We sell science kits online to families and schools in the US and the EU, and want a solar kit for next spring.
It is a construction kit with water hydraulics: a two-legged robot walks in the sun and leads a dog, which water brings to life.

1. Volume: 100,000 kits a year, at a factory cost of at most US$7 packed.
2. It runs on direct sun alone. No battery: parcels then need no dangerous-goods papers, and no kit arrives flat.
3. In full sun, on a smooth table, it walks at least 0.8 m a minute with the dog in tow, and doesn't fall over while one foot is lifted.
4. As they go, the dog grows longer and shorter by at least 15 mm, driven through its lead.
5. The robot is at most 90 mm wide, to walk along a window sill. Robot and dog together weigh under 130 g.
6. The solar panel can be aimed by hand through at least 90 degrees, and stays where it is put.
7. A ten-year-old builds it with one small screwdriver and no glue bottle, takes it apart by hand and builds it again, at least twelve times. We plan a dozen figures from the same pieces; this is the first.
8. It ships unbuilt in a flat parcel: no rigid piece longer than 100 mm. The packed kit survives a 1 m drop. A step that a customer could spoil for good should be done at the factory, since one return eats the margin of several kits.
9. Use is indoors or dry outdoors, 5 to 40 °C, with some spilt water. It must pass EN 71 and ASTM F963.
10. The maker is a general toy factory with its own toolroom. It moulds, casts, stamps, bends wire, cuts wood and card, prints, sews and packs, and buys metal stock, rubber, foam, tubing, fasteners and small electrical goods from nearby suppliers.

**Design reasoning**

**What little sun has to do**

1. *Power budget.* A 53 x 40 mm panel gives 2 V and 0.25 W, so 125 mA in full sun. An 8 x 12 mm coreless motor takes 0.1 A at its working load, where I reckon on 7,000 rpm and 0.15 mN m. With no battery, shade is the switch. Everything else follows from this small torque.

2. *Loads.* Robot and dog are estimated at 115 g. I allow all of that, 1.13 N, on one foot, though the dog rolls on its own wheels. Each piston seal should drag 0.3 N at most. At 10.7 mm of piston travel per radian, two seals ask 0.6 x 10.7 = 6.4 N mm, say 0.007 N m. Lifting the body and turning the pivots adds an estimated 0.008 N m, or 0.013 if they run dry. The output shaft therefore needs 0.015 to 0.020 N m.

**From 7,000 rpm to a walking pace**

3. *Ratio.* An 8-tooth pinion drives a 32-tooth crown gear, then come three pairs of 42 to 10: 4 x 4.2³ = 296. That gives 7,000 / 296 = 24 rpm. With a third lost in greased meshes, 0.15 mN m x 296 x 0.66 = 0.029 N m, against 0.020 at worst. One pair fewer leaves 0.007 N m, which can't walk. A worm would save gears, but at about 40% efficiency it gives 0.018 N m, less than the 0.020 that dry pivots ask.

4. *Two shafts.* The gears sit in turn on two steel shafts 13 mm apart. A 2 mm hexagon is the output and also carries one gear that runs loose; two more run on a 2.3 mm round shaft. Module 0.5 acetal runs well on steel. At US$7 there are no metal bushes: the shafts run in bores in the ABS housing.

**Standing on one foot**

5. *Legs.* The gearbox is the torso, 27.6 mm wide, so the legs must stand outside it. A plain foot would leave the weight unsupported, 27.7 mm inboard of the foot's inner face, and the robot would fall. Four legs would stand, but double the leg pieces. Instead each foot has two flat blades, at toe and heel, reaching 47.5 mm inward from 33.9 mm out, which ends 13.6 mm past the middle. They are separate pieces on two pegs, so the foot packs flat and both feet share them.

6. *Gait.* A gear on each end of the output shaft turns a leg crank through an idler, one to one. The cranks have a 5 mm throw and stand half a turn apart. Thigh, shin and foot are pinned into one stiff leg, hung on the crank pin and guided at its top by a 20.4 mm rocker. The rocker also swings the arm. The estimated step is 22 mm, two a turn.

7. *Width.* Links are 4.4 mm thick and stand 0.8 mm apart on pin collars. Idler gears, shin, thigh and arm stack outward in layers. The bosses at the foot's ends stand farthest out, 40.3 mm from the middle.

**Water through the lead**

8. *Pump.* Short rods from the gears on the output shaft's ends rock two levers through 42 degrees, and these stroke a piston on the robot's back by 18.5 mm. About 1 mm is left at each end stop. A 4 x 2.5 mm silicone tube, 150 mm long, joins it to a cylinder of the same 7 mm bore, which is the dog's spine. The dog's piston has 25.5 mm of room, so an inexact fill still works.

9. *Return stroke.* The pump pulls the dog back by suction: 0.3 N on 38.5 mm² is 0.08 bar. A return spring would have to beat the dog piston's 0.3 N of drag, which adds half to the pump's torque on the outward stroke.

10. *Pressure.* If a child holds the dog, the motor stalls at 0.039 N m: 0.039 / 0.0107 = 3.6 N, or 0.9 bar in mid stroke, and more toward the ends. I design for 1.5 bar, but the peak near the ends, which only the tube's stretch limits, is still to be calculated, and with it the tube's hold on its barbs. The wall round each bore is at least 1.04 mm where it holds water, so 0.15 x 3.56 / 1.04 = 0.5 MPa. Barrels are clear SAN, so that the water shows. Each nitrile cap touches the bore only with a thin lip.

**One hole, a few pins**

11. Links have 3.5 mm holes, 7 mm apart at knee, ankle and foot. Fixed pins are hexagons, 3.65 mm over the corners, which bite. Pivots are 3.3 mm journals with two barbs, whose backs slope at 52 degrees so that a firm pull frees them. I estimate 12 N to click in and 20 to 26 N to let go. Glue would rule out rebuilding, and screws in place of the 47 pins would make it slow.

**Aiming the panel**

12. The head tilts at the shoulders on two tight acetal pins. The brackets below it are keyed into the housing by a tab, so only the head turns. The two leads take a turn round a post in the housing against a pull, leave slack for the tilt, and end in rings pushed between the coils of the panel's terminal springs.

**Making 100,000**

- Links, levers, foot blades, housings, outer gears, piston rods, collars and most of head and dog: ABS, injection moulded. The links are hollow from one side, with 1.2 mm rims, a 1.4 mm face and 1 degree of draft. This saves weight and cycle time.
- Flat link and fork link each serve in both robot and dog, four of each, which saves two tools.
- Inner gears, pins, eye clips, saddle and hip yoke: moulded acetal, for sliding and springing.
- Barrels: SAN. Only these need slides in the mould.
- Piston caps: pressed nitrile, parted at the back so that no flash crosses the lip.
- Shafts: drawn stainless, cut, pointed or chamfered, and tumbled, since water is near and fingers touch them.
- Pads: die-cut adhesive foam.
- Bought: motor, panel with springs, ring terminals, tube, two 2.2 x 9.5 mm tapping screws.

**Building it**

1. The factory presses the output gear onto the hexagon shaft in a jig. Its position can't be left to the customer. Nor can the pinion, since a crooked push could bend the motor's 1 mm shaft, or the panel, which can't be set straight once it is stuck. So the factory also presses on the pinion, against a flat surface that stops it flush, and sticks the panel into its tray.
2. Fill the left housing half from one side: shafts, greased gears, motor with its pinion pressed on, crown gear. Close it with two screws.
3. Fit idlers and drive gears, cranks opposed, then pump rods and levers. The large gears keep the idlers on.
4. Fit the pump's piston cap, oil it, close the cylinder, and click it into the housing and the levers.
5. Pin on neck and shoulders, then rockers, legs and arms.
6. Snap the frame onto the panel's tray, add the eyes, fit the head and hook up the leads.
7. Close the second cylinder in the same way and build the dog round it. Fill cylinders and tube with water and push the tube on.

For service, every link pulls off its pins, and two screws open the gearbox once the pieces outside it are off.

**Check against the brief**

1. Cost: not costed. Shared links, plastic bearings and nearly slide-free moulds serve it.
2. No battery: met, the panel is the only supply. Sun alone: not shown, since 0.029 N m against 0.020 rests on estimates and a hot panel gives less voltage; the motor's torque has to be measured on a sun-warmed panel.
3. Speed: 24 x 2 x 22 mm is about 1 m a minute; to be tested. Balance on one foot: the blades reach past the middle, but pivot play may roll the body by about 4 degrees and bring the passing blades to an estimated 3.5 mm; to be tested.
4. Dog's stretch: 18.5 mm with no air in the water; to be tested.
5. Width: met, 80.6 mm of the 90 allowed. Mass: 115 g estimated; to be tested.
6. Aiming range: met, nearly 144 degrees for the 90 asked. Whether the pins hold the head, and the robot balances with it far forward: to be tested.
7. One screwdriver and no glue bottle: met, with two screws; the panel stays in its tray, on the adhesive pads that the factory sticks down. Building by a ten-year-old, taking apart by hand and twelve rebuilds: to be tested. Hexagon corners yield when first pressed in, so grip will fall; if too little is left after the twelfth build, their 0.15 mm bite must change. The moulded ABS posts of levers and rods let go at about 10 N, half the pins' hold; the sideways pull on them in walking must be worked out before release. The other figures are still to be laid out; the upper idlers are a spare take-off for them and drive nothing here.
8. Longest rigid piece: met, about 86 mm, across the housing, under the 100 allowed. Drop: to be tested. Steps that can be spoiled: still open. The factory presses on the output gear and the pinion, and sticks the panel into its tray, which adds labour to a cost still to be worked out. But a customer can still strip the two screws' ABS bosses or snap a post moulded on the housing. Both need trying with children's hands; if they give way, longer screws or stouter posts must follow.
9. Temperature and toy standards: to be tested. Spilt water: not shown, as the housing isn't sealed and the motor lies in its belly; a wetting test must tell whether it needs a drain hole. There are many small parts, so the box is printed with the age, ten and over, and with a warning that small parts make the kit unfit for children under three.

design.py (build123d, millimetres) builds the pieces and their assembly, and ends with product, the parts list, where each made piece names the folder of its shop programs. Its other words: bodies: what moves as one, the first standing still; joins: how the copies of a body hold; joints: a tree, each at 0 in the pose drawn; stops: copies that meet at the end of a range; loops: pins that close a linkage; couples: gears, screws, belts and cables; cables: drawn only; order: each copy with the way it comes from, and how far; show: about six seconds of the product at work; bends: pressed aside as the other moves; yearly: how many are made in a year; spec: the ratings, loads, sizes and flows of such a product; drives: what moves each axis; balances: it walks, flies, swims or balances. Part 1 of 3:

FILE: design.py
"""Solar and water-hydraulic kit, built as the walker with its dog."""
import math
from functools import cache

from build123d import *


# Flat pieces are drawn in XY (x to the rear, y up) and are thick along Z, which points to the robot's left.
# ---------------------------------------------------------------- the kit's system of links and pins
PITCH = 7
R_LINK = 3.5
T = 4.4  # thickness of a link
GAP = 0.8  # a pin's collar between two links
STEP = T + GAP
PLAY = 0.3  # between links on a moulded post
RIM, FLOOR, WALL = 1.2, 1.4, 1.5
DRAFT, CORE_DRAFT = 1, 0.6
CORNER, EASE, LEAD_IN = 0.8, 0.4, 0.35
HOLE = 3.5
CRUSH = 0.2  # by so much ribs are too tight: twice the scatter of moulding
BITE = 0.15  # and a plug's corners, which yield before they burst a link's eye
JOURNAL = 3.3  # runs in a hole
RECESS_D = 4.5  # takes a barb
BARB, BARB_W, BARB_BACK, BARB_L, WINDOW = 0.32, 2.4, 52, 1.3, 1.1  # the back slopes, so that a firm pull frees the link
PIN_LAND, POST_LAND, END_PLAY = 3.6, 4.45, 0.15  # length of the hole behind a barb: of an acetal pin, and of an ABS post, which bears less strain
SLIT_ROOT, SLIT_TIP = 1, 1.5  # the prongs taper, and so bend evenly
BARB_D = HOLE + 2 * BARB
BARB_RISE = (BARB_D - JOURNAL) / 2 / math.tan(math.radians(BARB_BACK))
PEG_L, PIN_END, COLLAR_D = 3.55, 3.45, 5
HEX_DEPTH = 3.65  # where a pin carries torque
SMALL_HOLE, CORE_PIN, TAB_W = 2, 1.1, 2

# ---------------------------------------------------------------- gearbox; its origin is the output shaft
MODULE, BIG_TEETH, IDLER_TEETH, SHIFT, BACKLASH = 0.8, 24, 12, 0.3, 0.12
FINE, WHEEL_TEETH, PINION_TEETH, FINE_SHIFT, FINE_BACKLASH = 0.5, 42, 10, 0.4, 0.06
CROWN_TEETH, MOTOR_TEETH = 32, 8
CROWN_TOOTH = [(8, 1.25, 0.3, 1.3), (8.8, 1.55, 0.3, 1.15)]  # radius, root, tip and height at each end
CENTRES = MODULE * (BIG_TEETH + IDLER_TEETH) / 2
FINE_CENTRES = FINE * (WHEEL_TEETH + PINION_TEETH) / 2
LOW_IDLER_ANGLE, HIGH_IDLER_ANGLE, CRANK_AXLE_ANGLE = 223, 95, 265.5
LAYSHAFT_ANGLE, MOTOR_ANGLE = 222, -52
DISC_R, DISC_HOLLOW, THROW, TEETH_W, DISC_T = 10.7, 7.2, 5, 3, 2.7
HEX_AF, HEX_L, LAYSHAFT_D, LAYSHAFT_L, GEAR_BORE, SHAFT_BORE = 2, 39, 2.3, 22, 2.43, 2.42
WHEEL_T, WHEEL_ADDENDUM, COMPOUND_L, SHAFT_CHAMFER, GEAR_ROOM = 1.5, 1.1, 5.2, 0.3, 0.45
MOTOR_D, MOTOR_L, MOTOR_FACE, MOTOR_SHAFT, PINION_L = 8, 12, 12, 1, 4.5
SPARE_AXLE, FRONT_BOSS = (-11.6, 24), (-15, 0)
LEVER_PIVOT, ROCKER_PIVOT, TRUNNION = (10.9, 15.1), (11, 26.8), (34, -29)
SCREWS = [(6.8, -15.6), (-3, 23.5)]
SCREW_D, SCREW_L, SCREW_SEAT = 2.2, 9.5, 3
TOP_HOLES = [(3.4, 31), (3.4, 37.8), (-3.6, 37.8)]
REAR_HOLES = [(14.4, -10.5), (28, -20.6)]
LEAD_POST, LEAD_EXIT = (9.2, -28.5), (13, -29.3)

# ---------------------------------------------------------------- layers, from the middle of the robot outward
X_SLOT, X_FIN, X_SIDE, X_TOWER = 4.4, 8.8, 13.8, 8.9
X_CROWN, X_GREEN_1, X_GREEN_2, X_OUTPUT = -4.4, -0.5, 3, 4.9
CROWN_SEAT, CROWN_PAD, GEAR_GAP = 0.05, 0.15, 0.15  # behind the crown's hub and rim, and on the round shaft
X_IDLER, X_GEAR, X_TEETH = X_SIDE + PLAY, X_SIDE + GAP, 15.3
X_DISC = X_TEETH + TEETH_W + DISC_T
X_SHIN = 22.5
X_THIGH = X_SHIN + STEP
X_ARM_LINK = 28.6
X_ARM = X_ARM_LINK + STEP
X_INNER = X_FIN + GAP
X_OUTER = X_INNER + STEP
X_NECK = X_INNER - STEP
X_SHOULDER = 24.4
X_LEVER, X_LEVER_FACE, X_FORK, X_ROD, X_LEVER_ARM = X_SIDE + PLAY, 20, 10.2, X_DISC + PLAY, 24

# ---------------------------------------------------------------- legs and arms
THIGH_L, THIGH_RAKE, ROCKER_L = 45.5, 7, 20.4
ANKLE, SOLE = (21.8, -54), 3.5  # the middle of the foot, from the crank pin
ANKLE_HOLES = [(-3.5, 14), (3.5, 14), (-3.5, 7), (3.5, 7)]
FOOT_END, FOOT_JOG, FOOT_MIDDLE, BLADE_AT, BLADE_L, BLADE_BLOCK = 39.3, 6.2, 17.6, 23.9, 47.5, 5.4
FLAT_HOLES, FLAT_TAB, TAB_REACH = (0, 13.3, 19.6), 8.3, 5.3  # the white link: toe, or the dog's hind leg
FORK_LINK_L, FORK_LINK_SET = 22.5, 45  # the blue link: drives an arm, or is the dog's fore leg
SHOULDER, BRACKET_DOWN, BRACKET_BACK = (-14.7, 48.6), 17, 9.5
UPPER_ARM, FOREARM, ELBOW, ARM_SLOT = 22.5, 42.5, -60, (10.2, 17.7)
NECK_ANGLE, HEAD_SET, NECK_HOLES = 8.2, 17.3, (0, 24.8, 38.6, 45.4)

# ---------------------------------------------------------------- hydraulics
LEVER_L, LEVER_ARM, LEVER_EYE, PUMP_ROD_L = 28.2, 14.3, 7.6, 16
BORE, BARREL_D, BORE_FLOOR, BORE_DRAFT = 7, 9.2, 2.5, 0.1  # the bore
PUMP_MOUTH, DOG_MOUTH, CROSS_D, CROSS_HALF, STUB_L = 36.2, 40, 6.4, 8.6, 2.3
NOZZLE_D, NOZZLE_BARB, NOZZLE_L, WATER_D = 3.3, 3.9, 11, 1.7
TUBE_D, TUBE_BORE, TUBE_LAP, TUBE_SAG = 4, 2.5, 6.3, [(-6, 65, 36), (-12, 119, 15)]
COLLAR_R, COLLAR_LAP, COLLAR_END, LUG = 6, 4.4, 3.2, (1.8, 2.6)
CAP_L, FLANGE_T, FLANGE_D = 4.6, 1.2, 6.7
CAP_D, LIP_D, LIP_ROOT, LIP_T, CAP_NOSE = 6.4, 7.5, 2, (0.85, 0.55), 3.6
KNOB_D, KNOB_NECK, KNOB_L = 2.8, (2, 0.8), 1.7
FORK_MOUTH, FORK_SLIT, BORE_LEAD_IN = 3, 5.6, (0.55, 1.6)
PUMP_STOP, PUMP_TIP, PUMP_STEM = 27.9, 40, 5  # from the middle of the T-head
DOG_STOP, DOG_TIP, DOG_STEM = 44, 55, 3.4  # from the hips

# ---------------------------------------------------------------- head; its origin is under the front edge of the tray
TRAY_FRONT, TRAY_HALF, TRAY_L, TRAY_RIM, TRAY_SEAM, TRAY_STEP = -0.2, 22.25, 63.5, 3.8, 0.6, 57
PANEL_W, PANEL_L, PANEL_T, PANEL_FRONT = 40, 53, 2, 3.5
PAD, PAD_X = (10, 30, 1), 11
SPRING_AT, SPRING_D, SPRING_L = (10.5, 59.4, 4), 3.6, 7
FRAME_PEGS, HOOK_Y, HOOK_Z = [(3.3, 59.6), (18, 59.6)], 8, -0.2
SOCKET_L, NECK_SOCKETS, EYE_SOCKET = 3.4, (26.5, 41), 6.5
EYE_X, EYE_BACK, EYE_DROP, EYE_R, EYE_T, EYE_HUB, EYE_TILT = 13.8, -1.2, 8.1, 9.5, 7, 2.2, 11
PUPIL_R, EYE_FLOOR, LID_PIN, LID_R, LID_CENTRE, LID_BACK, LID_ROOF = 6, 4.6, 11.4, 11.8, 3.4, 1.8, 7.2

# ---------------------------------------------------------------- dog; its origin is on the floor under the fore axle
DOG_AT, DOG_YAW, WHEELBASE, WHEEL_R = (8.6, 173), -10.5, 54.4, 6.3
X_EAR, X_HIND = 10.9, 15.5
X_FORE = X_EAR + STEP
DOG_CROSS = -7.3
SADDLE_HALF, RAIL_HALF, RAIL_OUT = 3, 1.5, 5.1
EAR_TOP, EAR_EYE, EAR_KNEE = (-10, 57.6), (-10, 50.6), (0, 35.2)
DOG_HEAD_TILT, DOG_HEAD_PIN, DOG_NECK_FOOT, TAIL_AT = 13, 13.9, 32.7, 8

# ---------------------------------------------------------------- the pose
CRANK_ANGLE = 44  # left crank; the right one stands opposite


def polar(r, angle, about=(0, 0)):
    return about[0] + r * math.cos(math.radians(angle)), about[1] + r * math.sin(math.radians(angle))


def turned(p, angle, about=(0, 0)):
    return polar(math.hypot(*p), math.degrees(math.atan2(p[1], p[0])) + angle, about)


def heading(a, b):
    return math.degrees(math.atan2(b[1] - a[1], b[0] - a[0]))


def closing(a, ra, b, rb):
    """The angle of a link ra long on a, whose end is rb from b, left of the line from a to b."""
    d = math.dist(a, b)
    return heading(a, b) + math.degrees(math.acos((ra**2 + d**2 - rb**2) / (2 * ra * d)))


def meshed(angle, teeth, toward, other_teeth):
    """The angle of a gear that meshes with one at that angle and lies that way from it."""
    return toward + 180 + 180 / other_teeth - (angle - toward) * teeth / other_teeth


LOW_IDLER, HIGH_IDLER = polar(CENTRES, LOW_IDLER_ANGLE), polar(CENTRES, HIGH_IDLER_ANGLE)
CRANK_AXLE = polar(CENTRES, CRANK_AXLE_ANGLE, LOW_IDLER)
LAYSHAFT = polar(FINE_CENTRES, LAYSHAFT_ANGLE)
LEVER_POST_TURN = 90
HEX_POINT = [(HEX_AF / 2 + 0.2, HEX_L / 2 - LEAD_IN), (HEX_AF / 2 + 0.2 - LEAD_IN, HEX_L / 2)]
WHEEL_TIP = FINE * (WHEEL_TEETH / 2 + WHEEL_ADDENDUM - FINE_SHIFT)
SHIN_PINS = [turned((0, PITCH), THIGH_RAKE), turned((-PITCH, 0), THIGH_RAKE)]
BRACKET_FOOT = (SHOULDER[0], SHOULDER[1] - BRACKET_DOWN)
SPINE_Z = WHEEL_R + FLAT_HOLES[2]
FORE_PIN_Z = WHEEL_R + FORK_LINK_L / 2
PANEL_Z = WALL + PAD[2]


def stride(side):
    """Crank pin, and the angles of leg, rocker, arm link and arm, on the left (1) or right (-1)."""
    pin = polar(side * THROW, CRANK_ANGLE, CRANK_AXLE)
    thigh = closing(pin, THIGH_L, ROCKER_PIVOT, ROCKER_L)
    rocker = heading(ROCKER_PIVOT, polar(THIGH_L, thigh, pin))
    arm = heading(SHOULDER, polar(FORK_LINK_L, rocker - FORK_LINK_SET, ROCKER_PIVOT))
    return dict(pin=pin, leg=thigh - 90 - THIGH_RAKE, rocker=rocker, link=rocker - FORK_LINK_SET, arm=arm)


TOE_AT = -FOOT_END - FLAT_HOLES[1]
TOE_UP = math.degrees(math.asin((TAB_REACH - SOLE) / (FOOT_END - TOE_AT - FLAT_TAB)))
LEAN = -stride(-1)["leg"] - TOE_UP  # the right foot stands on its heel and on the tab under its toe
OUTPUT_Z = SOLE - turned(turned((ANKLE[0] + FOOT_END, ANKLE[1]), stride(-1)["leg"], stride(-1)["pin"]), LEAN)[1]
NECK_TOP = polar(NECK_HOLES[-1], NECK_ANGLE + HEAD_SET)[1] + R_LINK

LOW_IDLER_TURN = meshed(CRANK_ANGLE, BIG_TEETH, CRANK_AXLE_ANGLE + 180, IDLER_TEETH)
OUTPUT_TURN = 35 + (meshed(LOW_IDLER_TURN, IDLER_TEETH, LOW_IDLER_ANGLE + 180, BIG_TEETH) - 35) % (360 / BIG_TEETH)
PUMP_PIN = polar(THROW, OUTPUT_TURN)
LEVER_TURN = closing(LEVER_PIVOT, LEVER_ARM, PUMP_PIN, PUMP_ROD_L) + 90
T_HEAD = polar(LEVER_L, LEVER_TURN, LEVER_PIVOT)
PUMP_TURN = heading(TRUNNION, T_HEAD)


# ---------------------------------------------------------------- features that the pieces share
def contour(*marks):
    """An outline, counter-clockwise: (x, y) is an eased corner, (x, y, r) a round about that centre, hollow if r < 0."""
    rounds = [(Vector(m[0], m[1]), m[2] if len(m) > 2 else 0) for m in marks]
    runs = []
    for (a, ra), (b, rb) in zip(rounds, rounds[1:] + rounds[:1]):
        way = (b - a).normalized().rotate(Axis.Z, math.degrees(math.asin((ra - rb) / (b - a).length)))
        out = way.rotate(Axis.Z, -90)
        runs.append([a + out * ra, b + out * rb, way])
    for k, (_, r) in enumerate(rounds):
        if not r:
            trim = CORNER * math.tan(math.radians(runs[k - 1][2].get_angle(runs[k][2])) / 2)
            runs[k - 1][1] -= runs[k - 1][2] * trim
            runs[k][0] += runs[k][2] * trim
    with BuildSketch() as sketch:
        with BuildLine():
            for k, (start, end, _) in enumerate(runs):
                if (runs[k - 1][1] - start).length > 1e-6:
                    TangentArc(runs[k - 1][1], start, tangent=runs[k - 1][2])
                Line(start, end)
        make_face()
    return sketch.sketch


def box(x0, x1, y0, y1):
    return contour((x0, y0), (x1, y0), (x1, y1), (x0, y1))


def polygon(points, plane=Plane.XY):
    with BuildSketch(plane) as sketch:
        with BuildLine():
            Polyline(*points, close=True)
        make_face()
    return sketch.sketch


def inset(outline, by, bosses=(), boss_r=R_LINK + 0.1, keep=None):
    """What is left inside a rim, between bosses."""
    with BuildSketch() as sketch:
        add(outline)
        offset(amount=-by)
        if bosses:
            with Locations(*bosses):
                Circle(boss_r, mode=Mode.SUBTRACT)
        if keep:
            add(keep, mode=Mode.SUBTRACT)
    return Sketch([face for face in sketch.faces() if face.area > 6])


def drafted(sketch, z0, z1, mode=Mode.ADD, ease=0, taper=DRAFT):
    """Extrudes a sketch from z0 to z1, narrowing toward z1, where its edge may be rounded."""
    for face in sketch.faces():
        solid = extrude(face if face.normal_at().Z > 0 else -face, abs(z1 - z0), taper=taper, mode=Mode.PRIVATE).solid()
        if ease:
            solid = solid.fillet(ease, solid.faces().sort_by(Axis.Z)[-1].edges())
        add((solid if z1 > z0 else solid.mirror(Plane.XY)).moved(Pos(0, 0, z0)), mode=mode)


def prism(sketch, z0, z1, mode=Mode.ADD):
    extrude(sketch.moved(Pos(0, 0, z0)), z1 - z0, dir=(0, 0, 1), mode=mode)


def slab(outline, back, face, ease=EASE):
    """A plate, drafted both ways from its parting line."""
    drafted(outline, (back + face) / 2, face, ease=ease)
    drafted(outline, (back + face) / 2, back)


def turn(profile, place=Location(), mode=Mode.ADD):
    """Revolves (r, z) points about the Z axis of a place."""
    add(revolve(polygon(profile, Plane.XZ), Axis.Z, mode=Mode.PRIVATE).moved(place), mode=mode)


def along(start, way):
    """A place whose Z axis runs that way."""
    return Plane(origin=start, z_dir=way).location


def boss(at, r, z0, z1, mode=Mode.ADD, taper=DRAFT):
    turn([(0, z0), (r, z0), (r - abs(z1 - z0) * math.tan(math.radians(taper)), z1), (0, z1)], Pos(*at), mode)


def bore(at, d, z0, z1):
    boss(at, d / 2, z0, z1, Mode.SUBTRACT, 0)


def peg(start, way, length, d, root=0.5, taper=0):
    end = d / 2 - (root + length - LEAD_IN) * math.tan(math.radians(taper))
    turn([(0, -root), (d / 2, -root), (end, length - LEAD_IN), (end - LEAD_IN, length), (0, length)], along(start, way))


def flats(corners):
    return corners * math.cos(math.radians(30))


def plug(start, way, length=PEG_L, corners=HOLE + BITE, root=0.5):
    """A hexagon peg; its corners bite into a round hole like a knurl."""
    r = corners / 2 + 0.1
    with BuildPart() as end:
        prism(hexagon(flats(corners)), -root, length)
        turn([(0, -root), (r, -root), (r, length - 0.6), (r - 0.45, length), (0, length)], mode=Mode.INTERSECT)
    add(end.part.moved(along(start, way) if tuple(way[:2]) != (0, 0) else Pos(*start) * Rot(0 if way[2] > 0 else 180, 0, 0)))


def socket(start, way, depth=PEG_L + 0.25, d=HOLE, taper=0):
    floor = d / 2 - (depth - LEAD_IN) * math.tan(math.radians(taper))
    turn([(0, 0), (d / 2 + LEAD_IN, 0), (d / 2, LEAD_IN), (floor, depth), (0, depth)], along(start, way), Mode.SUBTRACT)


def pin_hole(at, back, face, land=None):
    """A hole for a pin that enters at the back; a pivot's barb springs out in a recess beyond the land."""
    r, s = HOLE / 2, math.copysign(1, face - back)
    end = [(r, back + s * land), (RECESS_D / 2, back + s * land), (RECESS_D / 2 + 0.05, face)] if land else [(r, face - s * LEAD_IN), (r + LEAD_IN, face)]
    turn([(0, back), (r + LEAD_IN, back), (r, back + s * LEAD_IN), *end, (0, face)], Pos(*at), Mode.SUBTRACT)


def nick(at, angle, face, depth):
    """A notch in the rim of a hole, by which the builder tells it from its neighbours."""
    drafted(contour((*polar(1, angle, at), 0.5), (*polar(2.5, angle, at), 0.5)), face, face - depth, Mode.SUBTRACT)


def core_holes(places):
    """They thin the web between two close holes, from a link's back."""
    for at in places:
        boss(at, CORE_PIN / 2, 0, T - FLOOR, Mode.SUBTRACT)


def hexagon(across_flats, angle=0):
    with BuildSketch() as sketch:
        RegularPolygon(across_flats / 2, 6, major_radius=False, rotation=angle)
    return sketch.sketch


def keyed_hole(across_flats, z0, z1, angle=0, at=(0, 0), lead_in=0):
    """Takes a hexagon of that size, from z0 on; a rib on each flat grips it."""
    size, start = across_flats + 0.04, z0 + math.copysign(lead_in, z1 - z0)
    with BuildSketch() as ribbed_hexagon:
        add(hexagon(size, angle))
        with PolarLocations((across_flats - CRUSH) / 2 + 0.25, 6, angle + 30):
            Circle(0.25, mode=Mode.SUBTRACT)
    prism(ribbed_hexagon.sketch.moved(Pos(*at)), start, z1, Mode.SUBTRACT)
    if lead_in:
        loft([hexagon(size + 0.4, angle).moved(Pos(*at, z0)), hexagon(size, angle).moved(Pos(*at, start))], mode=Mode.SUBTRACT)


def link(outline, holes, back=0, face=T, keep=None):
    """A link's shell: a flat face, hollow from the back between the bosses of its holes."""
    slab(outline, back, face)
    drafted(inset(outline, RIM, holes, keep=keep), back, face - math.copysign(FLOOR, face - back), Mode.SUBTRACT)


def tab(at, angle, z=T / 2, reach=TAB_REACH):
    """A round-nosed tab on a link's edge, by which a notched rib can hold it."""
    r = TAB_W / 2
    prism(contour((*polar(R_LINK - 0.1, angle, at), r), (*polar(reach - r, angle, at), r)), z - 1.5, z + 1.5)


def split_post(at, z0, land, angle=0, window=None, root=0):
    """A slit journal with two barbs, for a link that lies on z0. Windows down to "window" let the mould reach under the barbs.
    An acetal pin's prongs strain by 2% and let go at 20 to 26 N; an ABS post's by 1.2%, at about 10 N."""
    place = Pos(*at, z0) * Rot(0, 0, angle)
    r, start = HOLE / 2, land + END_PLAY
    crest, tip = start + BARB_RISE, start + BARB_L
    with BuildSketch(Plane.XZ) as slit:
        with BuildLine():
            Polyline((SLIT_ROOT / 2, SLIT_ROOT / 2 - root), (SLIT_TIP / 2, tip), (-SLIT_TIP / 2, tip), (-SLIT_ROOT / 2, SLIT_ROOT / 2 - root))
            ThreePointArc((-SLIT_ROOT / 2, SLIT_ROOT / 2 - root), (0, -root), (SLIT_ROOT / 2, SLIT_ROOT / 2 - root))
        make_face()
    with BuildPart() as post:
        for s in (1, -1):  # each barb has the hole's own curve, so that it is pressed in by no more than it catches
            turn([(0, start), (JOURNAL / 2 - BARB, start), (r, crest), (r, crest + 0.15), (1.25, tip), (0, tip)], Pos(s * BARB, 0) * Rot(0, 0, 90))
        Box(2 * BARB_D, BARB_W, 4 * T, mode=Mode.INTERSECT)
        turn([(0, -root - 0.1), (JOURNAL / 2, -root - 0.1), (JOURNAL / 2, 0), (JOURNAL / 2 - 0.04, crest), (0, crest)])
        extrude(slit.sketch, BARB_D, both=True, mode=Mode.SUBTRACT)
    add(post.part.moved(place))
    if window is not None:
        extrude(barb_windows().moved(place), z0 - window, dir=(0, 0, -1), mode=Mode.SUBTRACT)


def plain_post(at, z0, angle=0, taper=0):
    """A journal with a slit end, for a link that something else keeps on."""
    peg((*at, z0), (0, 0, 1), T, JOURNAL, taper=taper)
    with Locations((*at, z0 + T)):
        Box(1, BARB_D, 3.6, rotation=(0, 0, angle), mode=Mode.SUBTRACT)


def barb_windows():
    with BuildSketch() as windows:
        Rectangle(JOURNAL + 2 * WINDOW, BARB_W)
        Circle(JOURNAL / 2, mode=Mode.SUBTRACT)
    return windows.sketch


def gear(module, teeth, shift, backlash, addendum, dedendum=1.25):
    """A 20 degree involute gear with a tooth on +X."""
    pitch, pressure = module * teeth / 2, math.radians(20)
    base, tip, root = pitch * math.cos(pressure), pitch + module * (addendum + shift), pitch - module * (dedendum - shift)

    def half(r):
        a = math.acos(min(1, base / r))
        thick = module * (math.pi / 2 + 2 * shift * math.tan(pressure)) - backlash
        return math.degrees(thick / 2 / pitch + math.tan(pressure) - pressure - math.tan(a) + a)

    start = base if base > root + 0.1 else root
    flank = (start, (start + tip) / 2, tip)
    with BuildLine() as tooth:
        for s in (-1, 1):
            ThreePointArc(*[polar(r, s * half(r)) for r in flank])
            if start > root:
                Line(polar(root, s * half(root)), polar(start, s * half(start)))
        Line(polar(tip, -half(tip)), polar(tip, half(tip)))
        Line(polar(root, half(root)), polar(root, 360 / teeth - half(root)))
    return Sketch([Face(Wire([edge.rotate(Axis.Z, 360 * k / teeth) for k in range(teeth) for edge in tooth.edges()]))])


def other_hand(piece, about=Plane.XY):
    with BuildPart() as part:
        mirror(piece, about)
    return part.part


# ---------------------------------------------------------------- connector pins
def hexagon_end(z0, way):
    """The fixed end of a pin."""
    plug((0, 0, z0), (0, 0, way), PIN_END, root=0)


def collared_end(collar):
    """A pin's collar, from z = 0 up, with a hexagon under it. A long collar is fluted."""
    boss((0, 0), (COLLAR_D if collar == GAP else T) / 2, 0, collar, taper=0)
    if collar > GAP:
        with Locations((0, T / 2, collar / 2), (0, -T / 2, collar / 2)):
            Box(RIM, T - FLOOR, collar - 2 * RIM, mode=Mode.SUBTRACT)
    hexagon_end(0, -1)


def make_fixed_pin():
    with BuildPart() as pin:
        collared_end(GAP)
        hexagon_end(GAP, 1)
    return pin.part


def make_friction_pin():
    """The head turns on its round end, which is tight in the hole and has two ribs, so that it still grips in a wide one"""
    with BuildPart() as pin:
        collared_end(GAP)
        peg((0, 0, GAP), (0, 0, 1), PIN_END, HOLE + 0.05, 0)
        for s in (1, -1):
            peg((s * ((HOLE + CRUSH) / 2 - 0.45), 0, GAP), (0, 0, 1), PIN_END - 0.4, 0.9, 0)
    return pin.part


def make_spacer_pin():
    with BuildPart() as pin:
        collared_end(X_EAR - T / 2)
        hexagon_end(X_EAR - T / 2, 1)
    return pin.part


def make_pivot_pin():
    with BuildPart() as pin:
        collared_end(GAP)
        split_post((0, 0), GAP, PIN_LAND)
    return pin.part


def make_shoulder_pin():
    with BuildPart() as pin:
        collared_end(X_ARM - X_SHOULDER)
        split_post((0, 0), X_ARM - X_SHOULDER, PIN_LAND)
    return pin.part


def make_slot_pin():
    with BuildPart() as pin:
        collared_end(GAP)
        plain_post((0, 0), GAP)
    return pin.part


# ---------------------------------------------------------------- gearbox
BELLY = [(-17.2, 4.4), (-4.5, -11.5, 19), (-11.6, -23.5, 8.8)]
REAR_WALL = 13
MOTOR_LINE = Pos(*LAYSHAFT) * Rot(0, 0, MOTOR_ANGLE)


def housing_slot():
    """The open channel between the halves, above the gear chamber."""
    return contour((-30, 4.4), (-16.4, 4.4), (-9.5, 10.2), (0, 0, -12.9), (REAR_WALL, 5.5), (20, 5.5), (20, 55), (-30, 55))


def housing_reliefs():
    """Where a half stands back from the joint face, and how far."""
    return [(housing_slot(), X_SLOT), (box(REAR_WALL, 45, -40, 2), X_TOWER)]


def housing_outlines():
    """The gear case, the fin that carries the shoulders, and the tower that carries the pump."""
    return (contour(*BELLY, (REAR_WALL, -32.3), (REAR_WALL, 11), (14.4, 12.5), (*ROCKER_PIVOT, 3.4), (6.8, 30.2), (5.5, 27.6), (-17.2, 27.6)),
            contour((-17, 15), (-4, 15), (6.8, 24), (6.8, 41.1), (-9.7, 41.1), (-15.5, 37), (-21, 28.6), (-21, 18.5)),
            contour((9, -25.2), (24, -25.2), (*TRUNNION, 3.6), (32.3, -16.8), (19.7, -5), (9, -3.6)))


def bracket_seat():
    """A rib behind the shoulder bracket: its notch takes the bracket's tab, and its face the bracket's edge, so that the bracket can't turn on its pin"""
    face, floor, half = R_LINK + 0.02, TAB_REACH + 0.2, TAB_W / 2 - 0.03
    back, foot, top = floor + WALL, -4.6, PITCH - 1
    rib = [(face, foot), (back, foot), (back, half + WALL), (face + WALL, half + WALL + 1), (face + WALL, top), (face, top), (face, half), (floor, half), (floor, -half), (face, -half)]
    return polygon(rib).moved(Pos(*BRACKET_FOOT))


@cache
def housing_shell():
    body, fin, tower = housing_outlines()
    inside = X_SIDE - WALL
    with BuildPart() as shell:
        drafted(body, 0, X_SIDE, ease=EASE)
        drafted(fin, 0, X_FIN, ease=EASE)
        drafted(tower, 0, X_SIDE, ease=EASE)
        for relief, depth in housing_reliefs():
            drafted(relief, 0, depth, Mode.SUBTRACT)
        # gear chamber, and the hollow above it
        chamber_top = inset(housing_slot(), -WALL)
        drafted(inset(body, WALL, keep=chamber_top), 0, inside, Mode.SUBTRACT)
        with BuildSketch() as upper:
            add(inset(body, WALL))
            add(housing_slot(), mode=Mode.INTERSECT)
        drafted(upper.sketch, 0, inside, Mode.SUBTRACT)
        drafted(inset(fin, WALL), X_SLOT, X_FIN - WALL, Mode.SUBTRACT)
        drafted(inset(tower, WALL, [TRUNNION, *REAR_HOLES], keep=box(0, REAR_WALL + 1, -40, 2)), X_TOWER, inside, Mode.SUBTRACT)
        # pin holes of the kit
        for at in (CRANK_AXLE, SPARE_AXLE, ROCKER_PIVOT):
            boss(at, 3.2, inside + 0.5, X_SIDE - T)
            pin_hole(at, X_SIDE, X_SIDE - T, PIN_LAND if at == ROCKER_PIVOT else None)
        boss(ROCKER_PIVOT, RECESS_D / 2 + 0.18, 0, X_SIDE - T, Mode.SUBTRACT)
        boss(BRACKET_FOOT, 3.4, X_FIN - 0.5, X_SLOT)
        pin_hole(BRACKET_FOOT, X_FIN, X_SLOT)
        drafted(bracket_seat(), X_FIN - 0.5, X_SIDE - EASE)
        notch_lead_in = [contour((R_LINK - 1, 0, r), (TAB_REACH - TAB_W / 2, 0, r)).moved(Pos(*BRACKET_FOOT, z)) for r, z in ((TAB_W / 2, X_SIDE - 1.2), (TAB_W / 2 + LEAD_IN, X_SIDE - EASE))]
        loft(notch_lead_in, mode=Mode.SUBTRACT)
        boss(FRONT_BOSS, 3.35, X_SIDE - 0.5, 16.5)
        for at, top, root in [(FRONT_BOSS, 20, X_SIDE), *[(h, X_SIDE, X_FIN) for h in TOP_HOLES], *[(h, 16, X_SIDE) for h in REAR_HOLES]]:
            boss(at, 3.1, root - 0.5, top)
            socket((*at, top), (0, 0, -1), top - root + 0.3, taper=CORE_DRAFT)
        drafted(box(0.8, 6.8, 39.5, 46), X_SLOT, X_FIN - EASE)
        # posts for the idlers and the lever, stub for the pump
        split_post(LEVER_PIVOT, X_LEVER, POST_LAND, LEVER_POST_TURN, inside, PLAY)
        for at, angle in ((HIGH_IDLER, 0), (LOW_IDLER, 75)):  # no barbs: the large gears overlap the idlers' flanges, and keep them on
            plain_post(at, X_IDLER, angle, CORE_DRAFT)
        peg((*TRUNNION, X_TOWER), (0, 0, -1), STUB_L, JOURNAL)
        socket((*TRUNNION, X_SIDE), (0, 0, -1), taper=CORE_DRAFT)
        # hook on the belly
        prism(polygon([(-22.4, -6.6), (-25, -7.4), (-25, -9), (-24.2, -9), (-24.2, -13.4), (-25, -13.4), (-25, -15), (-22.6, -15.4)]), 0, 2.4)
        # motor cradle
        with BuildSketch() as cradle:
            add([box(start, start + 2.4, -5.2, 5.2) for start in (MOTOR_FACE - 1.2, MOTOR_FACE + MOTOR_L - 1.2)])
            Circle(WHEEL_TIP + GEAR_ROOM, mode=Mode.SUBTRACT)
        drafted(cradle.sketch.moved(MOTOR_LINE), inside + 0.5, 0)
        r, front, back = MOTOR_D / 2 + 0.02, MOTOR_FACE - 0.1, MOTOR_FACE + MOTOR_L + 0.1
        ribs = [point for x in (front + 0.8, back - 0.8) for point in ((r, x - 0.2), ((MOTOR_D - CRUSH) / 2, x), (r, x + 0.2))]  # the screws draw them onto the can
        bed = [(0, 9), (2.9, 9), (2.9, front), (r, front), *ribs, (r, back), (2.9, back), (2.9, back + 1.3), (0, back + 1.3)]
        turn(bed, along((*LAYSHAFT, 0), (*polar(1, MOTOR_ANGLE), 0)), Mode.SUBTRACT)
        boss(LEAD_POST, 1.2, inside + 0.5, 0)  # the leads take a turn round it, against a pull
        with Locations((*LEAD_EXIT, 0)):
            Cylinder(1.3, 2 * WALL + 1, rotation=(0, 90, 0), mode=Mode.SUBTRACT)
    return shell.part


def shaft_seats(hexagon_foot, layshaft_foot):
    """Bosses down to the gears, with the shafts' bores"""
    boss((0, 0), 2.6, X_SIDE - 1, hexagon_foot)
    boss(LAYSHAFT, 2.4, X_SIDE - 1, layshaft_foot)
    for at, foot, end in (((0, 0), hexagon_foot, X_SIDE), (LAYSHAFT, layshaft_foot, LAYSHAFT_L / 2 + 0.2)):  # narrowest at the far end, where the shaft bears
        socket((*at, foot), (0, 0, 1), end - foot, SHAFT_BORE + 2 * (end - foot - LEAD_IN) * math.tan(math.radians(CORE_DRAFT)), CORE_DRAFT)


def make_left_housing():
    with BuildPart() as half:
        add(housing_shell())
        shaft_seats(X_OUTPUT + 4.8, X_GREEN_2 + COMPOUND_L + GEAR_GAP)
        for at in SCREWS:  # each boss ends in a spigot that locates the other half
            boss(at, 2.6, X_SIDE - 1, -1.2)
            socket((*at, -1.2), (0, 0, 1), SCREW_L - SCREW_SEAT + 2.2, 0.84 * SCREW_D, CORE_DRAFT)
    return half.part


def make_right_housing():
    with BuildPart() as half:
        add(housing_shell())
        shaft_seats(0.2 - X_GREEN_1, CROWN_SEAT - X_CROWN)
        # a rib backs the crown's rim opposite the pinion, so that it can't tip out of mesh
        drafted(contour((CROWN_TOOTH[0][0], 0, 0.75), (MOTOR_FACE - 0.3, 0, 0.75)).moved(MOTOR_LINE), X_SIDE - 1, CROWN_PAD - X_CROWN)
        drafted(box(REAR_WALL - 3.5, REAR_WALL - 0.5, SCREWS[0][1] - 1.8, SCREWS[0][1] + 1.8), X_SIDE - 1, 0)  # ties the boss to the wall
        for at in SCREWS:
            boss(at, 3.9, X_SIDE - 1, 0)
            socket((*at, 0), (0, 0, 1), 1.2, 4.9)
            bore(at, SCREW_D + 0.2, 0, SCREW_SEAT)
            boss(at, 2.6, X_SIDE, SCREW_SEAT, Mode.SUBTRACT)
    return other_hand(half.part)


def make_motor():
    with BuildPart() as can:
        turn([(0, -MOTOR_L), (MOTOR_D / 2, -MOTOR_L), (MOTOR_D / 2, -0.3), (MOTOR_D / 2 - 0.3, 0), (0, 0)])
        bore((0, 0), MOTOR_SHAFT + 0.06, 1 - MOTOR_L, 0)
        with Locations((0, 1.8, -MOTOR_L), (0, -1.8, -MOTOR_L)):  # solder tags
            Box(1, 0.4, 2)
    return can.part


def make_motor_shaft():
    with BuildPart() as shaft:
        boss((0, 0), MOTOR_SHAFT / 2, 1.05 - MOTOR_L, PINION_L + 0.3, taper=0)
        chamfer(shaft.edges().sort_by(Axis.Z)[-1], 0.15)
    return shaft.part


def make_pinion():
    """The factory presses it on against a flat anvil, which stops it flush with the shaft's tip; the kit holds motor and pinion as one."""
    with BuildPart() as pinion:
        boss((0, 0), 2.6, 0, 1.2, taper=0)
        prism(gear(FINE, MOTOR_TEETH, FINE_SHIFT, FINE_BACKLASH, 0.8, 1.75), 1.2, PINION_L)
        with BuildSketch() as ribbed_bore:
            Circle(MOTOR_SHAFT / 2 + 0.02)
            with PolarLocations((MOTOR_SHAFT - CRUSH) / 2 + 0.15, 4, 45):
                Circle(0.15, mode=Mode.SUBTRACT)
        extrude(ribbed_bore.sketch, PINION_L, mode=Mode.SUBTRACT)
        turn([(0, 0), (MOTOR_SHAFT / 2 + LEAD_IN, 0), (0, MOTOR_SHAFT / 2 + LEAD_IN)], mode=Mode.SUBTRACT)
    return pinion.part


def loose_pinion(length):
    """The small gear on a wheel's hub, with the bore of both; its end goes onto the shaft first."""
    prism(gear(FINE, PINION_TEETH, FINE_SHIFT, FINE_BACKLASH, 0.9), WHEEL_T, length)
    socket((0, 0, length), (0, 0, -1), length, GEAR_BORE)


def make_crown_gear():
    """Its teeth lean more toward the rim, as the pinion's involute asks."""
    ends = [polygon([(-root / 2, WHEEL_T), (root / 2, WHEEL_T), (tip / 2, WHEEL_T + height), (-tip / 2, WHEEL_T + height)], Plane.YZ.offset(r)) for r, root, tip, height in CROWN_TOOTH]
    with BuildPart() as crown:
        boss((0, 0), CROWN_TOOTH[1][0] + 0.3, 0, WHEEL_T, taper=0)
        tooth = loft(ends, ruled=True, mode=Mode.PRIVATE)
        with PolarLocations(0, CROWN_TEETH):
            add(tooth)
        loose_pinion(X_GREEN_2 - GEAR_GAP - X_CROWN)
    return crown.part


def make_compound_gear():
    with BuildPart() as compound:
        prism(gear(FINE, WHEEL_TEETH, -FINE_SHIFT, FINE_BACKLASH, WHEEL_ADDENDUM), 0, WHEEL_T)
        loose_pinion(COMPOUND_L)
    return compound.part


def make_output_gear():
    """The factory presses it onto its shaft in a jig, whose blind hole stops the shaft's end; the kit holds the two as one."""
    with BuildPart() as output:
        prism(gear(FINE, WHEEL_TEETH, -FINE_SHIFT, FINE_BACKLASH, WHEEL_ADDENDUM), 0.8, 2.8)
        boss((0, 0), 2.4, 0, 4.6, taper=0)
        keyed_hole(HEX_AF, 0, 4.6, lead_in=0.5)
    return output.part


def make_hexagon_shaft():
    with BuildPart() as shaft:
        extrude(hexagon(HEX_AF), HEX_L / 2, both=True)
        turn([(0, -HEX_L / 2), *[(r, -z) for r, z in reversed(HEX_POINT)], *HEX_POINT, (0, HEX_L / 2)], mode=Mode.INTERSECT)
    return shaft.part


def make_round_shaft():
    with BuildPart() as shaft:
        Cylinder(LAYSHAFT_D / 2, LAYSHAFT_L)
        chamfer(shaft.edges().filter_by(GeomType.CIRCLE), SHAFT_CHAMFER)
    return shaft.part


def make_screw():
    with BuildPart() as screw:
        turn([(0, -SCREW_L), (0.2, -SCREW_L), (SCREW_D / 2, 1.76 - SCREW_L), (SCREW_D / 2, 0), (2.1, 0), (2.1, 1.06), (1.4, 1.83), (0, 1.83)])
        with Locations((0, 0, 1.83)), PolarLocations(0, 2, angular_range=180):
            Box(2.2, 0.5, 2, mode=Mode.SUBTRACT)
    return screw.part


def disc_gear(rim, keep=None):
    """A large outer gear under its plain disc, cored from behind; z = 0 is the end of its hub."""
    z0, z1, z2 = X_TEETH - X_GEAR, X_TEETH + TEETH_W - X_GEAR, X_DISC - X_GEAR
    prism(gear(MODULE, BIG_TEETH, -SHIFT, BACKLASH, 1), z0, z1)
    turn([(0, z1), (DISC_R, z1), *[(r, z2 + z) for r, z in rim], (0, z2)])
    with BuildSketch() as ring:
        Circle(DISC_HOLLOW)
        if keep:
            add(keep, mode=Mode.SUBTRACT)
    drafted(ring.sketch, z0, z2 - 2, Mode.SUBTRACT)
    boss((0, 0), 2.9, z2 - 1, 0)


def make_drive_gear():
    face = X_DISC - X_GEAR
    with BuildPart() as drive:
        disc_gear([(DISC_R, -EASE), (DISC_R - EASE, 0)])
        keyed_hole(HEX_AF, 0, HEX_L / 2 - X_GEAR, lead_in=1.9)
        split_post((THROW, 0), X_ROD - X_GEAR, POST_LAND, 90, face - 2, PLAY)
    return drive.part


def make_crank_gear():
    face = X_SHIN - GAP - X_GEAR
    with BuildPart() as crank:
        disc_gear([(DISC_R, -1.4), (DISC_R - 0.8, -0.7), (8.8, -0.7), (8.4, 0)], contour((0, 0, 2.6), (THROW + 1, 0, 3)))
        prism(contour((0, 0, 3.2), (THROW, 0, 3)), X_DISC - X_GEAR, face)
        pin_hole((0, 0), 0, face, PIN_LAND)
        pin_hole((THROW, 0), face, X_TEETH - X_GEAR)
        for y in (-THROW, THROW):
            bore((0, y), 3, 2, face)
    return crank.part


def make_idler():
    with BuildPart() as idler:
        boss((0, 0), 6, 0, 1, taper=0)
        prism(gear(MODULE, IDLER_TEETH, SHIFT, BACKLASH, 0.95), 1, 1 + TEETH_W)
        pin_hole((0, 0), 0, 1 + TEETH_W)
    return idler.part


# ---------------------------------------------------------------- pump drive and cylinders
def make_pump_rod():
    thin, thick = X_LEVER_ARM - PLAY - X_ROD, 5
    big_end = contour((0, 0, 5.4), (10.4, -4.2), (10.4, 4.2))
    with BuildPart() as rod:
        drafted(big_end, 0, thick, ease=EASE)
        drafted(box(3.8, 10.4 - RIM, -3.1, 3.1), 0, thick - FLOOR, Mode.SUBTRACT)
        prism(contour((9.4, -3.2), (PUMP_ROD_L, 0, 3.2), (9.4, 3.2)), 0, thin)
        pin_hole((0, 0), 0, thick, POST_LAND)
        plain_post((PUMP_ROD_L, 0), thin + PLAY)
    return rod.part


def lever_arm():
    return contour((0, -LEVER_ARM, 3.2), (8.4, -LEVER_ARM - 2.4), (8.4, -9.4), (5.4, -9.4), (4.4, -LEVER_ARM + 3.2))


@cache
def make_left_lever():
    """Drawn at its true distance from the middle; its fork points along +X."""
    plate = contour((0, 0, 4), (4.6, -6.6), (6.5, -10.4), (11, -10.4), (23.6, -3.3), (23.6, 4.2), (10, 4.8))
    fork = contour((20, -3.6), (LEVER_L + 2.8, -3.6), (LEVER_L + 2.8, 3.4), (LEVER_L, LEVER_EYE, 3.4), (22.5, 9), (20, 3.6))
    with BuildPart() as lever:
        drafted(plate, X_LEVER, X_LEVER_FACE)
        extrude(polygon([(19.4, X_LEVER_FACE), (24, X_FORK + T - 0.2), (24, 21), (19.4, 21)], Plane.XZ), 20, both=True, mode=Mode.SUBTRACT)
        drafted(contour((3.8, -4.4), (10.1, -4.4), (10.1, -9.4), (18.5, -4.7), (18.5, 3), (3.8, 3)), X_LEVER, X_LEVER_FACE - FLOOR, Mode.SUBTRACT)
        drafted(fork, X_LEVER, X_FORK)
        drafted(fork, X_LEVER, X_FORK + T)
        drafted(box(3.8, 8.9, -11.6, -5.8), X_LEVER, X_LEVER_ARM + T)
        drafted(lever_arm(), X_LEVER_ARM, X_LEVER_ARM + T)
        drafted(box(5.1, 7.6, -10.3, -7.1), X_LEVER, X_LEVER_ARM, Mode.SUBTRACT)
        pin_hole((0, 0), X_LEVER, X_LEVER_FACE, POST_LAND)
        pin_hole((0, -LEVER_ARM), X_LEVER_ARM, X_LEVER_ARM + T, PIN_LAND)
        pin_hole((LEVER_L, LEVER_EYE), X_FORK, X_FORK + T)
        # the T-head clicks in between the prongs; a slit lets the thin one spring
        bore((LEVER_L, 0), HOLE, X_FORK, X_LEVER_FACE)
        gap = FORK_MOUTH / 2
        mouth = [(0.8, gap), (1.6, gap), (3, 2), (3, -2), (1.6, -gap), (0.8, -gap)]
        prism(polygon([(LEVER_L + x, y) for x, y in mouth]), X_FORK, X_LEVER_FACE, Mode.SUBTRACT)
        prism(contour((LEVER_L - FORK_SLIT, -1.3, 0.6), (LEVER_L - 0.6, -0.9, 0.6)), X_FORK, X_LEVER_FACE, Mode.SUBTRACT)
    return lever.part


def make_right_lever():
    return other_hand(make_left_lever())


ON_X = along((0, 0, 0), (1, 0, 0))


NOZZLE = [(NOZZLE_D / 2 - 0.05, 0), (NOZZLE_BARB / 2, 2.2), (NOZZLE_D / 2, 2.6), (NOZZLE_D / 2, TUBE_LAP + 0.3)]  # radius, distance from the tip


def barrel(mouth):
    """Its axis is +X, from the middle of the cross tube."""
    r, widest = BARREL_D / 2, BORE / 2 + (mouth - BORE_FLOOR) * math.tan(math.radians(BORE_DRAFT))
    nozzle = [(0, -NOZZLE_L), *[(r, x - NOZZLE_L) for r, x in NOZZLE], (2.4, NOZZLE[-1][1] - NOZZLE_L), (2.4, -1)]
    turn([*nozzle, (r, 1), (r, mouth), (0, mouth)], ON_X)
    for s in (1, -1):
        boss((0, 0), CROSS_D / 2, 0, s * CROSS_HALF)
        with Locations((mouth - COLLAR_LAP / 2, 0, s * (r + 0.4))):
            Box(*LUG, 1.8)
    for s in (1, -1):
        socket((0, 0, s * CROSS_HALF), (0, 0, -s), CROSS_HALF - 2, taper=CORE_DRAFT)
    water = [(0, -NOZZLE_L), (WATER_D / 2 + 0.05, -NOZZLE_L), (WATER_D / 2 - 0.05, BORE_FLOOR + 1)]
    turn([*water, (BORE / 2, BORE_FLOOR + 1), (widest, mouth - BORE_LEAD_IN[1]), (BORE / 2 + BORE_LEAD_IN[0], mouth), (0, mouth)], ON_X, Mode.SUBTRACT)


def make_pump_barrel():
    with BuildPart() as part:
        barrel(PUMP_MOUTH)
        crest = X_TOWER - STUB_L + 0.6
        for s in (1, -1):  # ramps lead the housing's stubs to the holes, where they click in
            ramp = polygon([(x, s * z) for x, z in [(0, crest), (2.2, crest), (3.3, crest - 0.7), (4, crest - 0.7), (4, X_TOWER), (0, X_TOWER)]], Plane.XZ)
            extrude(ramp.moved(Rot(0, 0, LEVER_TURN + 180 - PUMP_TURN)), HOLE / 2, both=True, mode=Mode.SUBTRACT)
    return part.part


def make_dog_barrel():
    top = DOG_NECK_FOOT - SPINE_Z
    with BuildPart() as part:
        barrel(DOG_MOUTH)
        turn([(0, 2.6), (2.2, 2.6), (2.2, top), (0, top)], along((0, 0, 0), (0, 1, 0)))
        plug((0, top, 0), (0, 1, 0))
        x0, x1 = -DOG_CROSS - SADDLE_HALF - 0.1, -DOG_CROSS + SADDLE_HALF + 0.1
        rail = [(x0 - 1.6, 4), (x0 - 1.6, RAIL_OUT + 0.8), (x0, RAIL_OUT + 0.8), (x0, RAIL_OUT), (x1, RAIL_OUT), (x1, RAIL_OUT + 0.8), (x1 + 1.2, RAIL_OUT + 0.8), (x1 + 1.2, 4)]
        for s in (1, -1):  # the saddle hooks under these rails, between their end stops
            extrude(polygon([(x, s * z) for x, z in rail], Plane.XZ), RAIL_HALF, both=True)
    return part.part


def collar_half(stem):
    """Two alike close round the rod; x = 0 is the barrel's mouth."""
    r, pegs = BARREL_D / 2 + 0.05, (COLLAR_END / 2, 4.35)
    with BuildPart() as half:
        turn([(r, -COLLAR_LAP), (COLLAR_R, -COLLAR_LAP), (COLLAR_R, COLLAR_END - 0.6), (COLLAR_R - 0.6, COLLAR_END), (stem / 2 + 0.15, COLLAR_END), (stem / 2 + 0.15, 0.05), (r, 0.05)], ON_X)
        with Locations((-0.8, COLLAR_R - 0.2, 0), (-0.8, 0.2 - COLLAR_R, 0)):
            Box(5, 1.4, 3.6)
        split(bisect_by=Plane.XY)
        with Locations((-COLLAR_LAP / 2, 0, COLLAR_R)):
            Box(LUG[0] + 0.1, LUG[1] + 0.1, 4, mode=Mode.SUBTRACT)
        plug((*pegs, 0), (0, 0, -1), 2.5, 1.4 + BITE)
        bore((pegs[0], -pegs[1]), 1.4, 0, 2.6)
    return half.part


def make_pump_collar():
    return collar_half(PUMP_STEM)


def make_dog_collar():
    return collar_half(DOG_STEM)


BACK_ON_X = along((0, 0, 0), (-1, 0, 0))


def ribbed(x0, x1, width):
    """A stem of crossed ribs along X."""
    with BuildPart() as stem:
        with Locations(((x0 + x1) / 2, 0, 0)):
            Box(abs(x1 - x0), 1.4, width + 1)
            Box(abs(x1 - x0), width + 1, 1.4)
            Cylinder(width / 2, abs(x1 - x0), rotation=(0, 90, 0), mode=Mode.INTERSECT)
    add(stem.part)


def knob(length):
    """The end of a piston, over which its cap snaps: radius, and height over the flange."""
    neck, under = KNOB_NECK
    return [(neck / 2, 0), (neck / 2, under), (KNOB_D / 2, under), (KNOB_D / 2, length - 0.6), (KNOB_D / 2 - 0.6, length), (0, length)]


def piston(stop, tip):
    """Toward -X: the flange that stops on the collar, the one that backs the cap, and the cap's knob."""
    seat = tip - CAP_L
    ribbed(-stop - FLANGE_T, FLANGE_T - seat, 6.2)
    turn([(0, stop), (FLANGE_D / 2, stop), (FLANGE_D / 2, stop + FLANGE_T), (0, stop + FLANGE_T)], BACK_ON_X)
    turn([(0, seat - FLANGE_T), (FLANGE_D / 2, seat - FLANGE_T), (FLANGE_D / 2, seat), *[(r, seat + z) for r, z in knob(KNOB_L)]], BACK_ON_X)


def make_pump_piston():
    half, shoulder = 3.2, X_FORK - 0.3
    with BuildPart() as bar:
        slab(box(-half, half, -shoulder, shoulder), -3, 3)
        for s in (1, -1):
            for y in (-6.2, 0, 6.2):
                drafted(box(-2, 2, y - 2.5, y + 2.5), s * 3, s * 0.7, Mode.SUBTRACT)
    with BuildPart() as rod:
        add(bar.part.moved(Rot(90, 0, 0)))
        for s in (1, -1):
            neck = X_FORK + T + 0.6
            turn([(r, s * z) for r, z in [(0, shoulder - 0.5), (JOURNAL / 2, shoulder - 0.5), (JOURNAL / 2, neck), (2.2, neck + 0.3), (2.6, neck + 1.6), (2.6, 19.1), (2.2, 19.5), (0, 19.5)]])
        ribbed(0.5 - half, -PUMP_STOP, PUMP_STEM)
        piston(PUMP_STOP, PUMP_TIP)
    return rod.part


def make_dog_piston():
    """Its origin is between the hips."""
    half = 3
    with BuildPart() as block:
        slab(box(-4.6, TAIL_AT + 3.6, -3.3, 3.3), -half, half)
        boss((TAIL_AT, 0), 2.9, -2, -8.5)
        pin_hole((0, 0), half, -half)
        pin_hole((TAIL_AT, 0), half, -8.5)
    with BuildPart() as rod:
        add(block.part.moved(Rot(-90, 0, 0)))
        turn([(0, 4), (DOG_STEM / 2, 4), (DOG_STEM / 2, DOG_STOP), (0, DOG_STOP)], BACK_ON_X)
        piston(DOG_STOP, DOG_TIP)
    return rod.part

def make_piston_cap():
    """A cup seal of 50 Shore A. Its body clears the bore; only the lip's edge touches, and the lip folds into the groove round the nose.
    It presses with 1 N all round, drags 0.3 N at most, and holds 0.3 bar of suction, four times what the dog asks; pressure closes it further."""
    r, lip, nose, end = CAP_D / 2, LIP_D / 2, CAP_NOSE / 2, CAP_L - 0.2
    cup = [(r, 0), (r, LIP_ROOT - 0.1), (lip, end - 0.3), (lip - 0.2, end), (lip - 0.2 - LIP_T[1], end), (r - LIP_T[0], LIP_ROOT), (nose, LIP_ROOT)]
    with BuildPart() as cap:
        turn([*cup, (nose - 0.05, CAP_L), (0, CAP_L), *reversed(knob(KNOB_L + 0.1))])
    return cap.part


# ---------------------------------------------------------------- legs
@cache
def make_left_thigh():
    holes = [(0, 0), (0, PITCH), (-PITCH, 0), (-PITCH, PITCH), (0, 20.6), (0, THIGH_L - PITCH), (0, THIGH_L)]
    outline = contour((0, 0, 3.6), (6.5, 7), (6.7, 30), (3.6, 39), (0, THIGH_L, 3.6), (-3.6, 15), (-PITCH, PITCH, 3.6), (-PITCH, 0, 3.6))
    with BuildPart() as thigh:
        link(outline, holes)
        for at in holes:
            pin_hole(at, 0, T, PIN_LAND if at == holes[-1] else None)
        nick(holes[0], 90, T, FLOOR)
    return thigh.part


def make_right_thigh():
    return other_hand(make_left_thigh())


@cache
def make_left_shin():
    """Its origin is the crank pin."""
    ankle = [(ANKLE[0] + x, ANKLE[1] + y) for x, y in ANKLE_HOLES]
    holes = [(0, 0), *SHIN_PINS, (0.5, -11.3), (1.3, -18), (10.3, -29.8), *ankle]
    outline = contour((*SHIN_PINS[0], 3.4), turned((-3.4, 3.4), THIGH_RAKE), (*SHIN_PINS[1], 3.4), (-3.4, -5.2), (-3, -13.4), (-6.2, -16.4), (-6, -21.4), (-3.4, -23.8), (1, -23.8),
                      (14.6, -40.4), (*ankle[2], 3.5), (*ankle[3], 3.5), (28.8, -35.2), (5.2, -6.4), (3.6, -3))
    window = contour((4.7, -11.7, 0.4), (5.2, -17.7, 0.4), (19.9, -35.7, 0.4), (24.4, -35.7, 0.4))
    with BuildPart() as shin:
        link(outline, holes, keep=inset(window, -RIM))
        for face in (0, T):
            drafted(window, face, T / 2, Mode.SUBTRACT)
        tab(SHIN_PINS[1], 180 + THIGH_RAKE)
        for length, d in ((5.5, HOLE), (2, T - 0.2)):
            peg((ANKLE[0] - PITCH, ANKLE[1] + 9.3, T / 2), (-1, 0, 0), length, d)
        for at in holes:
            pin_hole(at, 0, T, PIN_LAND if at == holes[0] else None)
        core_holes([(ANKLE[0], y) for _, y in ankle[::2]] + [(x, (ankle[0][1] + ankle[2][1]) / 2) for x, _ in ankle[:2]])
    return shin.part


def make_right_shin():
    return other_hand(make_left_shin())


def cranked_bar(rows, half=R_LINK, back=0.0, face=T, mode=Mode.ADD, flat=None):
    """A bar along X through rows (x, z of its back), drafted both ways from its middle, or a channel in one; "flat" carries its back down to that level."""
    sections = []
    for x, rise in rows:
        z0, middle, z1 = back + rise if flat is None else flat, (back + face) / 2 + rise, face + rise
        widest = middle if mode == Mode.ADD else z0
        side = [(half - abs(z - widest) * math.tan(math.radians(DRAFT)), z) for z in ((z0, middle, z1) if mode == Mode.ADD else (z0, z1))]
        sections.append(polygon(side + [(-y, z) for y, z in reversed(side)], Plane.YZ.offset(x)))
    loft(sections, ruled=True, mode=mode)


FOOT_ROWS = [(-FOOT_MIDDLE, FOOT_JOG), (-13, FOOT_JOG), (-8.5, 0), (8.5, 0), (13, FOOT_JOG), (FOOT_MIDDLE, FOOT_JOG)]


def make_foot():
    """The same for both sides: a plate for the shin, on a ribbed channel that widens outward to toe and heel."""
    plate = contour((-PITCH, -2.5), (PITCH, -2.5), (3.5, 14, 3.5), (-3.5, 14, 3.5))
    roof = [(FOOT_MIDDLE, 0), (FOOT_MIDDLE, FOOT_JOG + T - FLOOR), (13.8, FOOT_JOG + T - FLOOR), (9.3, T - FLOOR)]
    lean = FOOT_JOG * math.tan(math.radians(DRAFT))
    with BuildPart() as channel:
        for y in (-1.4, 1.4):
            drafted(box(WALL - FOOT_MIDDLE, FOOT_MIDDLE - WALL, y - 0.9, y + 0.9), 0, FOOT_JOG + T)
        extrude(polygon(roof + [(-x, z) for x, z in reversed(roof)], Plane.XZ), PITCH, both=True, mode=Mode.INTERSECT)
    with BuildPart() as foot:
        cranked_bar(FOOT_ROWS, flat=0)
        slab(plate, 0, T)
        add(channel.part, mode=Mode.SUBTRACT)
        for s in (1, -1):
            wedge = polygon([(s * FOOT_MIDDLE, 0), (s * FOOT_MIDDLE, FOOT_JOG), (s * (FOOT_MIDDLE - lean), 0)], Plane.XZ)
            extrude(wedge, PITCH, both=True, mode=Mode.SUBTRACT)
        boss((0, 0.8), 3.2, T - 1, 0)
        for at in [*ANKLE_HOLES, (0, 0.8)]:
            pin_hole(at, 0, T)
        for s in (1, -1):
            holes = [(s * x, 0) for x in (BLADE_AT - PITCH / 2, BLADE_AT + PITCH / 2, FOOT_END)]
            root = s * (FOOT_MIDDLE - CORNER)
            link(contour((root, -s * R_LINK), (s * FOOT_END, 0, R_LINK), (root, s * R_LINK)), holes, FOOT_JOG, FOOT_JOG + T)
            boss(holes[2], 3, FOOT_JOG + T - 0.5, FOOT_JOG + T + 2)
            for at in holes:
                pin_hole(at, FOOT_JOG, FOOT_JOG + T + 2 * (at == holes[2]))
            nick(holes[0], 90 + 90 * s, FOOT_JOG + T, FLOOR)
    return foot.part


def make_flat_link():
    holes = [(x, 0) for x in FLAT_HOLES]
    end = FLAT_HOLES[2] + 3
    with BuildPart() as flat:
        link(contour((0, 0, R_LINK), (end, -R_LINK), (end, R_LINK)), holes)
        for angle in (90, -90):
            tab((FLAT_TAB, 0), angle)
        for at in holes:
            pin_hole(at, 0, T)
        core_holes([(sum(FLAT_HOLES[1:]) / 2, y) for y in (-1.8, 1.8)])
    return flat.part


def blade_underside(at):
    sole = 0.1 - SOLE - (FOOT_END - at) * math.tan(math.radians(TOE_UP))
    return [(-BLADE_L - 1, sole), (-BLADE_L + 12, sole), (-BLADE_BLOCK, -SOLE + 0.3)]


def foot_blade(at, prongs):
    """Z is up; its block lies against the foot at x = 0, and the blade reaches along -X, on the floor.
    It is centred on its pegs, so that the two feet's blades pass each other alike in both steps."""
    depth, half, sole = BLADE_BLOCK, 5.9, blade_underside(at)[0][1]
    block = box(-depth, 0, -half, half)
    plan = contour((-BLADE_L + 2, 0, 2), (-BLADE_L + 14, -2.7), (0.6 - depth, -2.3), (0.6 - depth, 2.3), (-BLADE_L + 14, 2.7))
    side = [*blade_underside(at), (0, -SOLE + 0.3), (0, 2.4), (-depth, 2.4), (-depth - 3.5, 0.2), (-BLADE_L + 16, sole + 1.7), (-BLADE_L - 1, sole + 1.1)]
    with BuildPart() as blade:
        drafted(plan, sole, 3)
        extrude(polygon(side, Plane.XZ), 10, both=True, mode=Mode.INTERSECT)
        slab(block, -SOLE, SOLE)
        drafted(box(RIM - depth, -RIM, RIM - half, half - RIM), -SOLE, SOLE - FLOOR, Mode.SUBTRACT)
        for y in (-PITCH / 2, PITCH / 2):
            plug((0, y, 0), (1, 0, 0), T - 0.4)
            if prongs:
                drafted(box(-depth / 2 - 1.6, -depth / 2 + 1.6, y - 1.1, y + 1.1), SOLE - 0.5, SOLE + 5.2, ease=EASE)
        if not prongs:  # a sunk panel
            prism(box(RIM - depth, -RIM, -PITCH / 2, PITCH / 2), SOLE - 0.25, SOLE, Mode.SUBTRACT)
    return blade.part


def make_front_blade():
    return foot_blade(-BLADE_AT, False)


def make_rear_blade():
    return foot_blade(BLADE_AT, True)
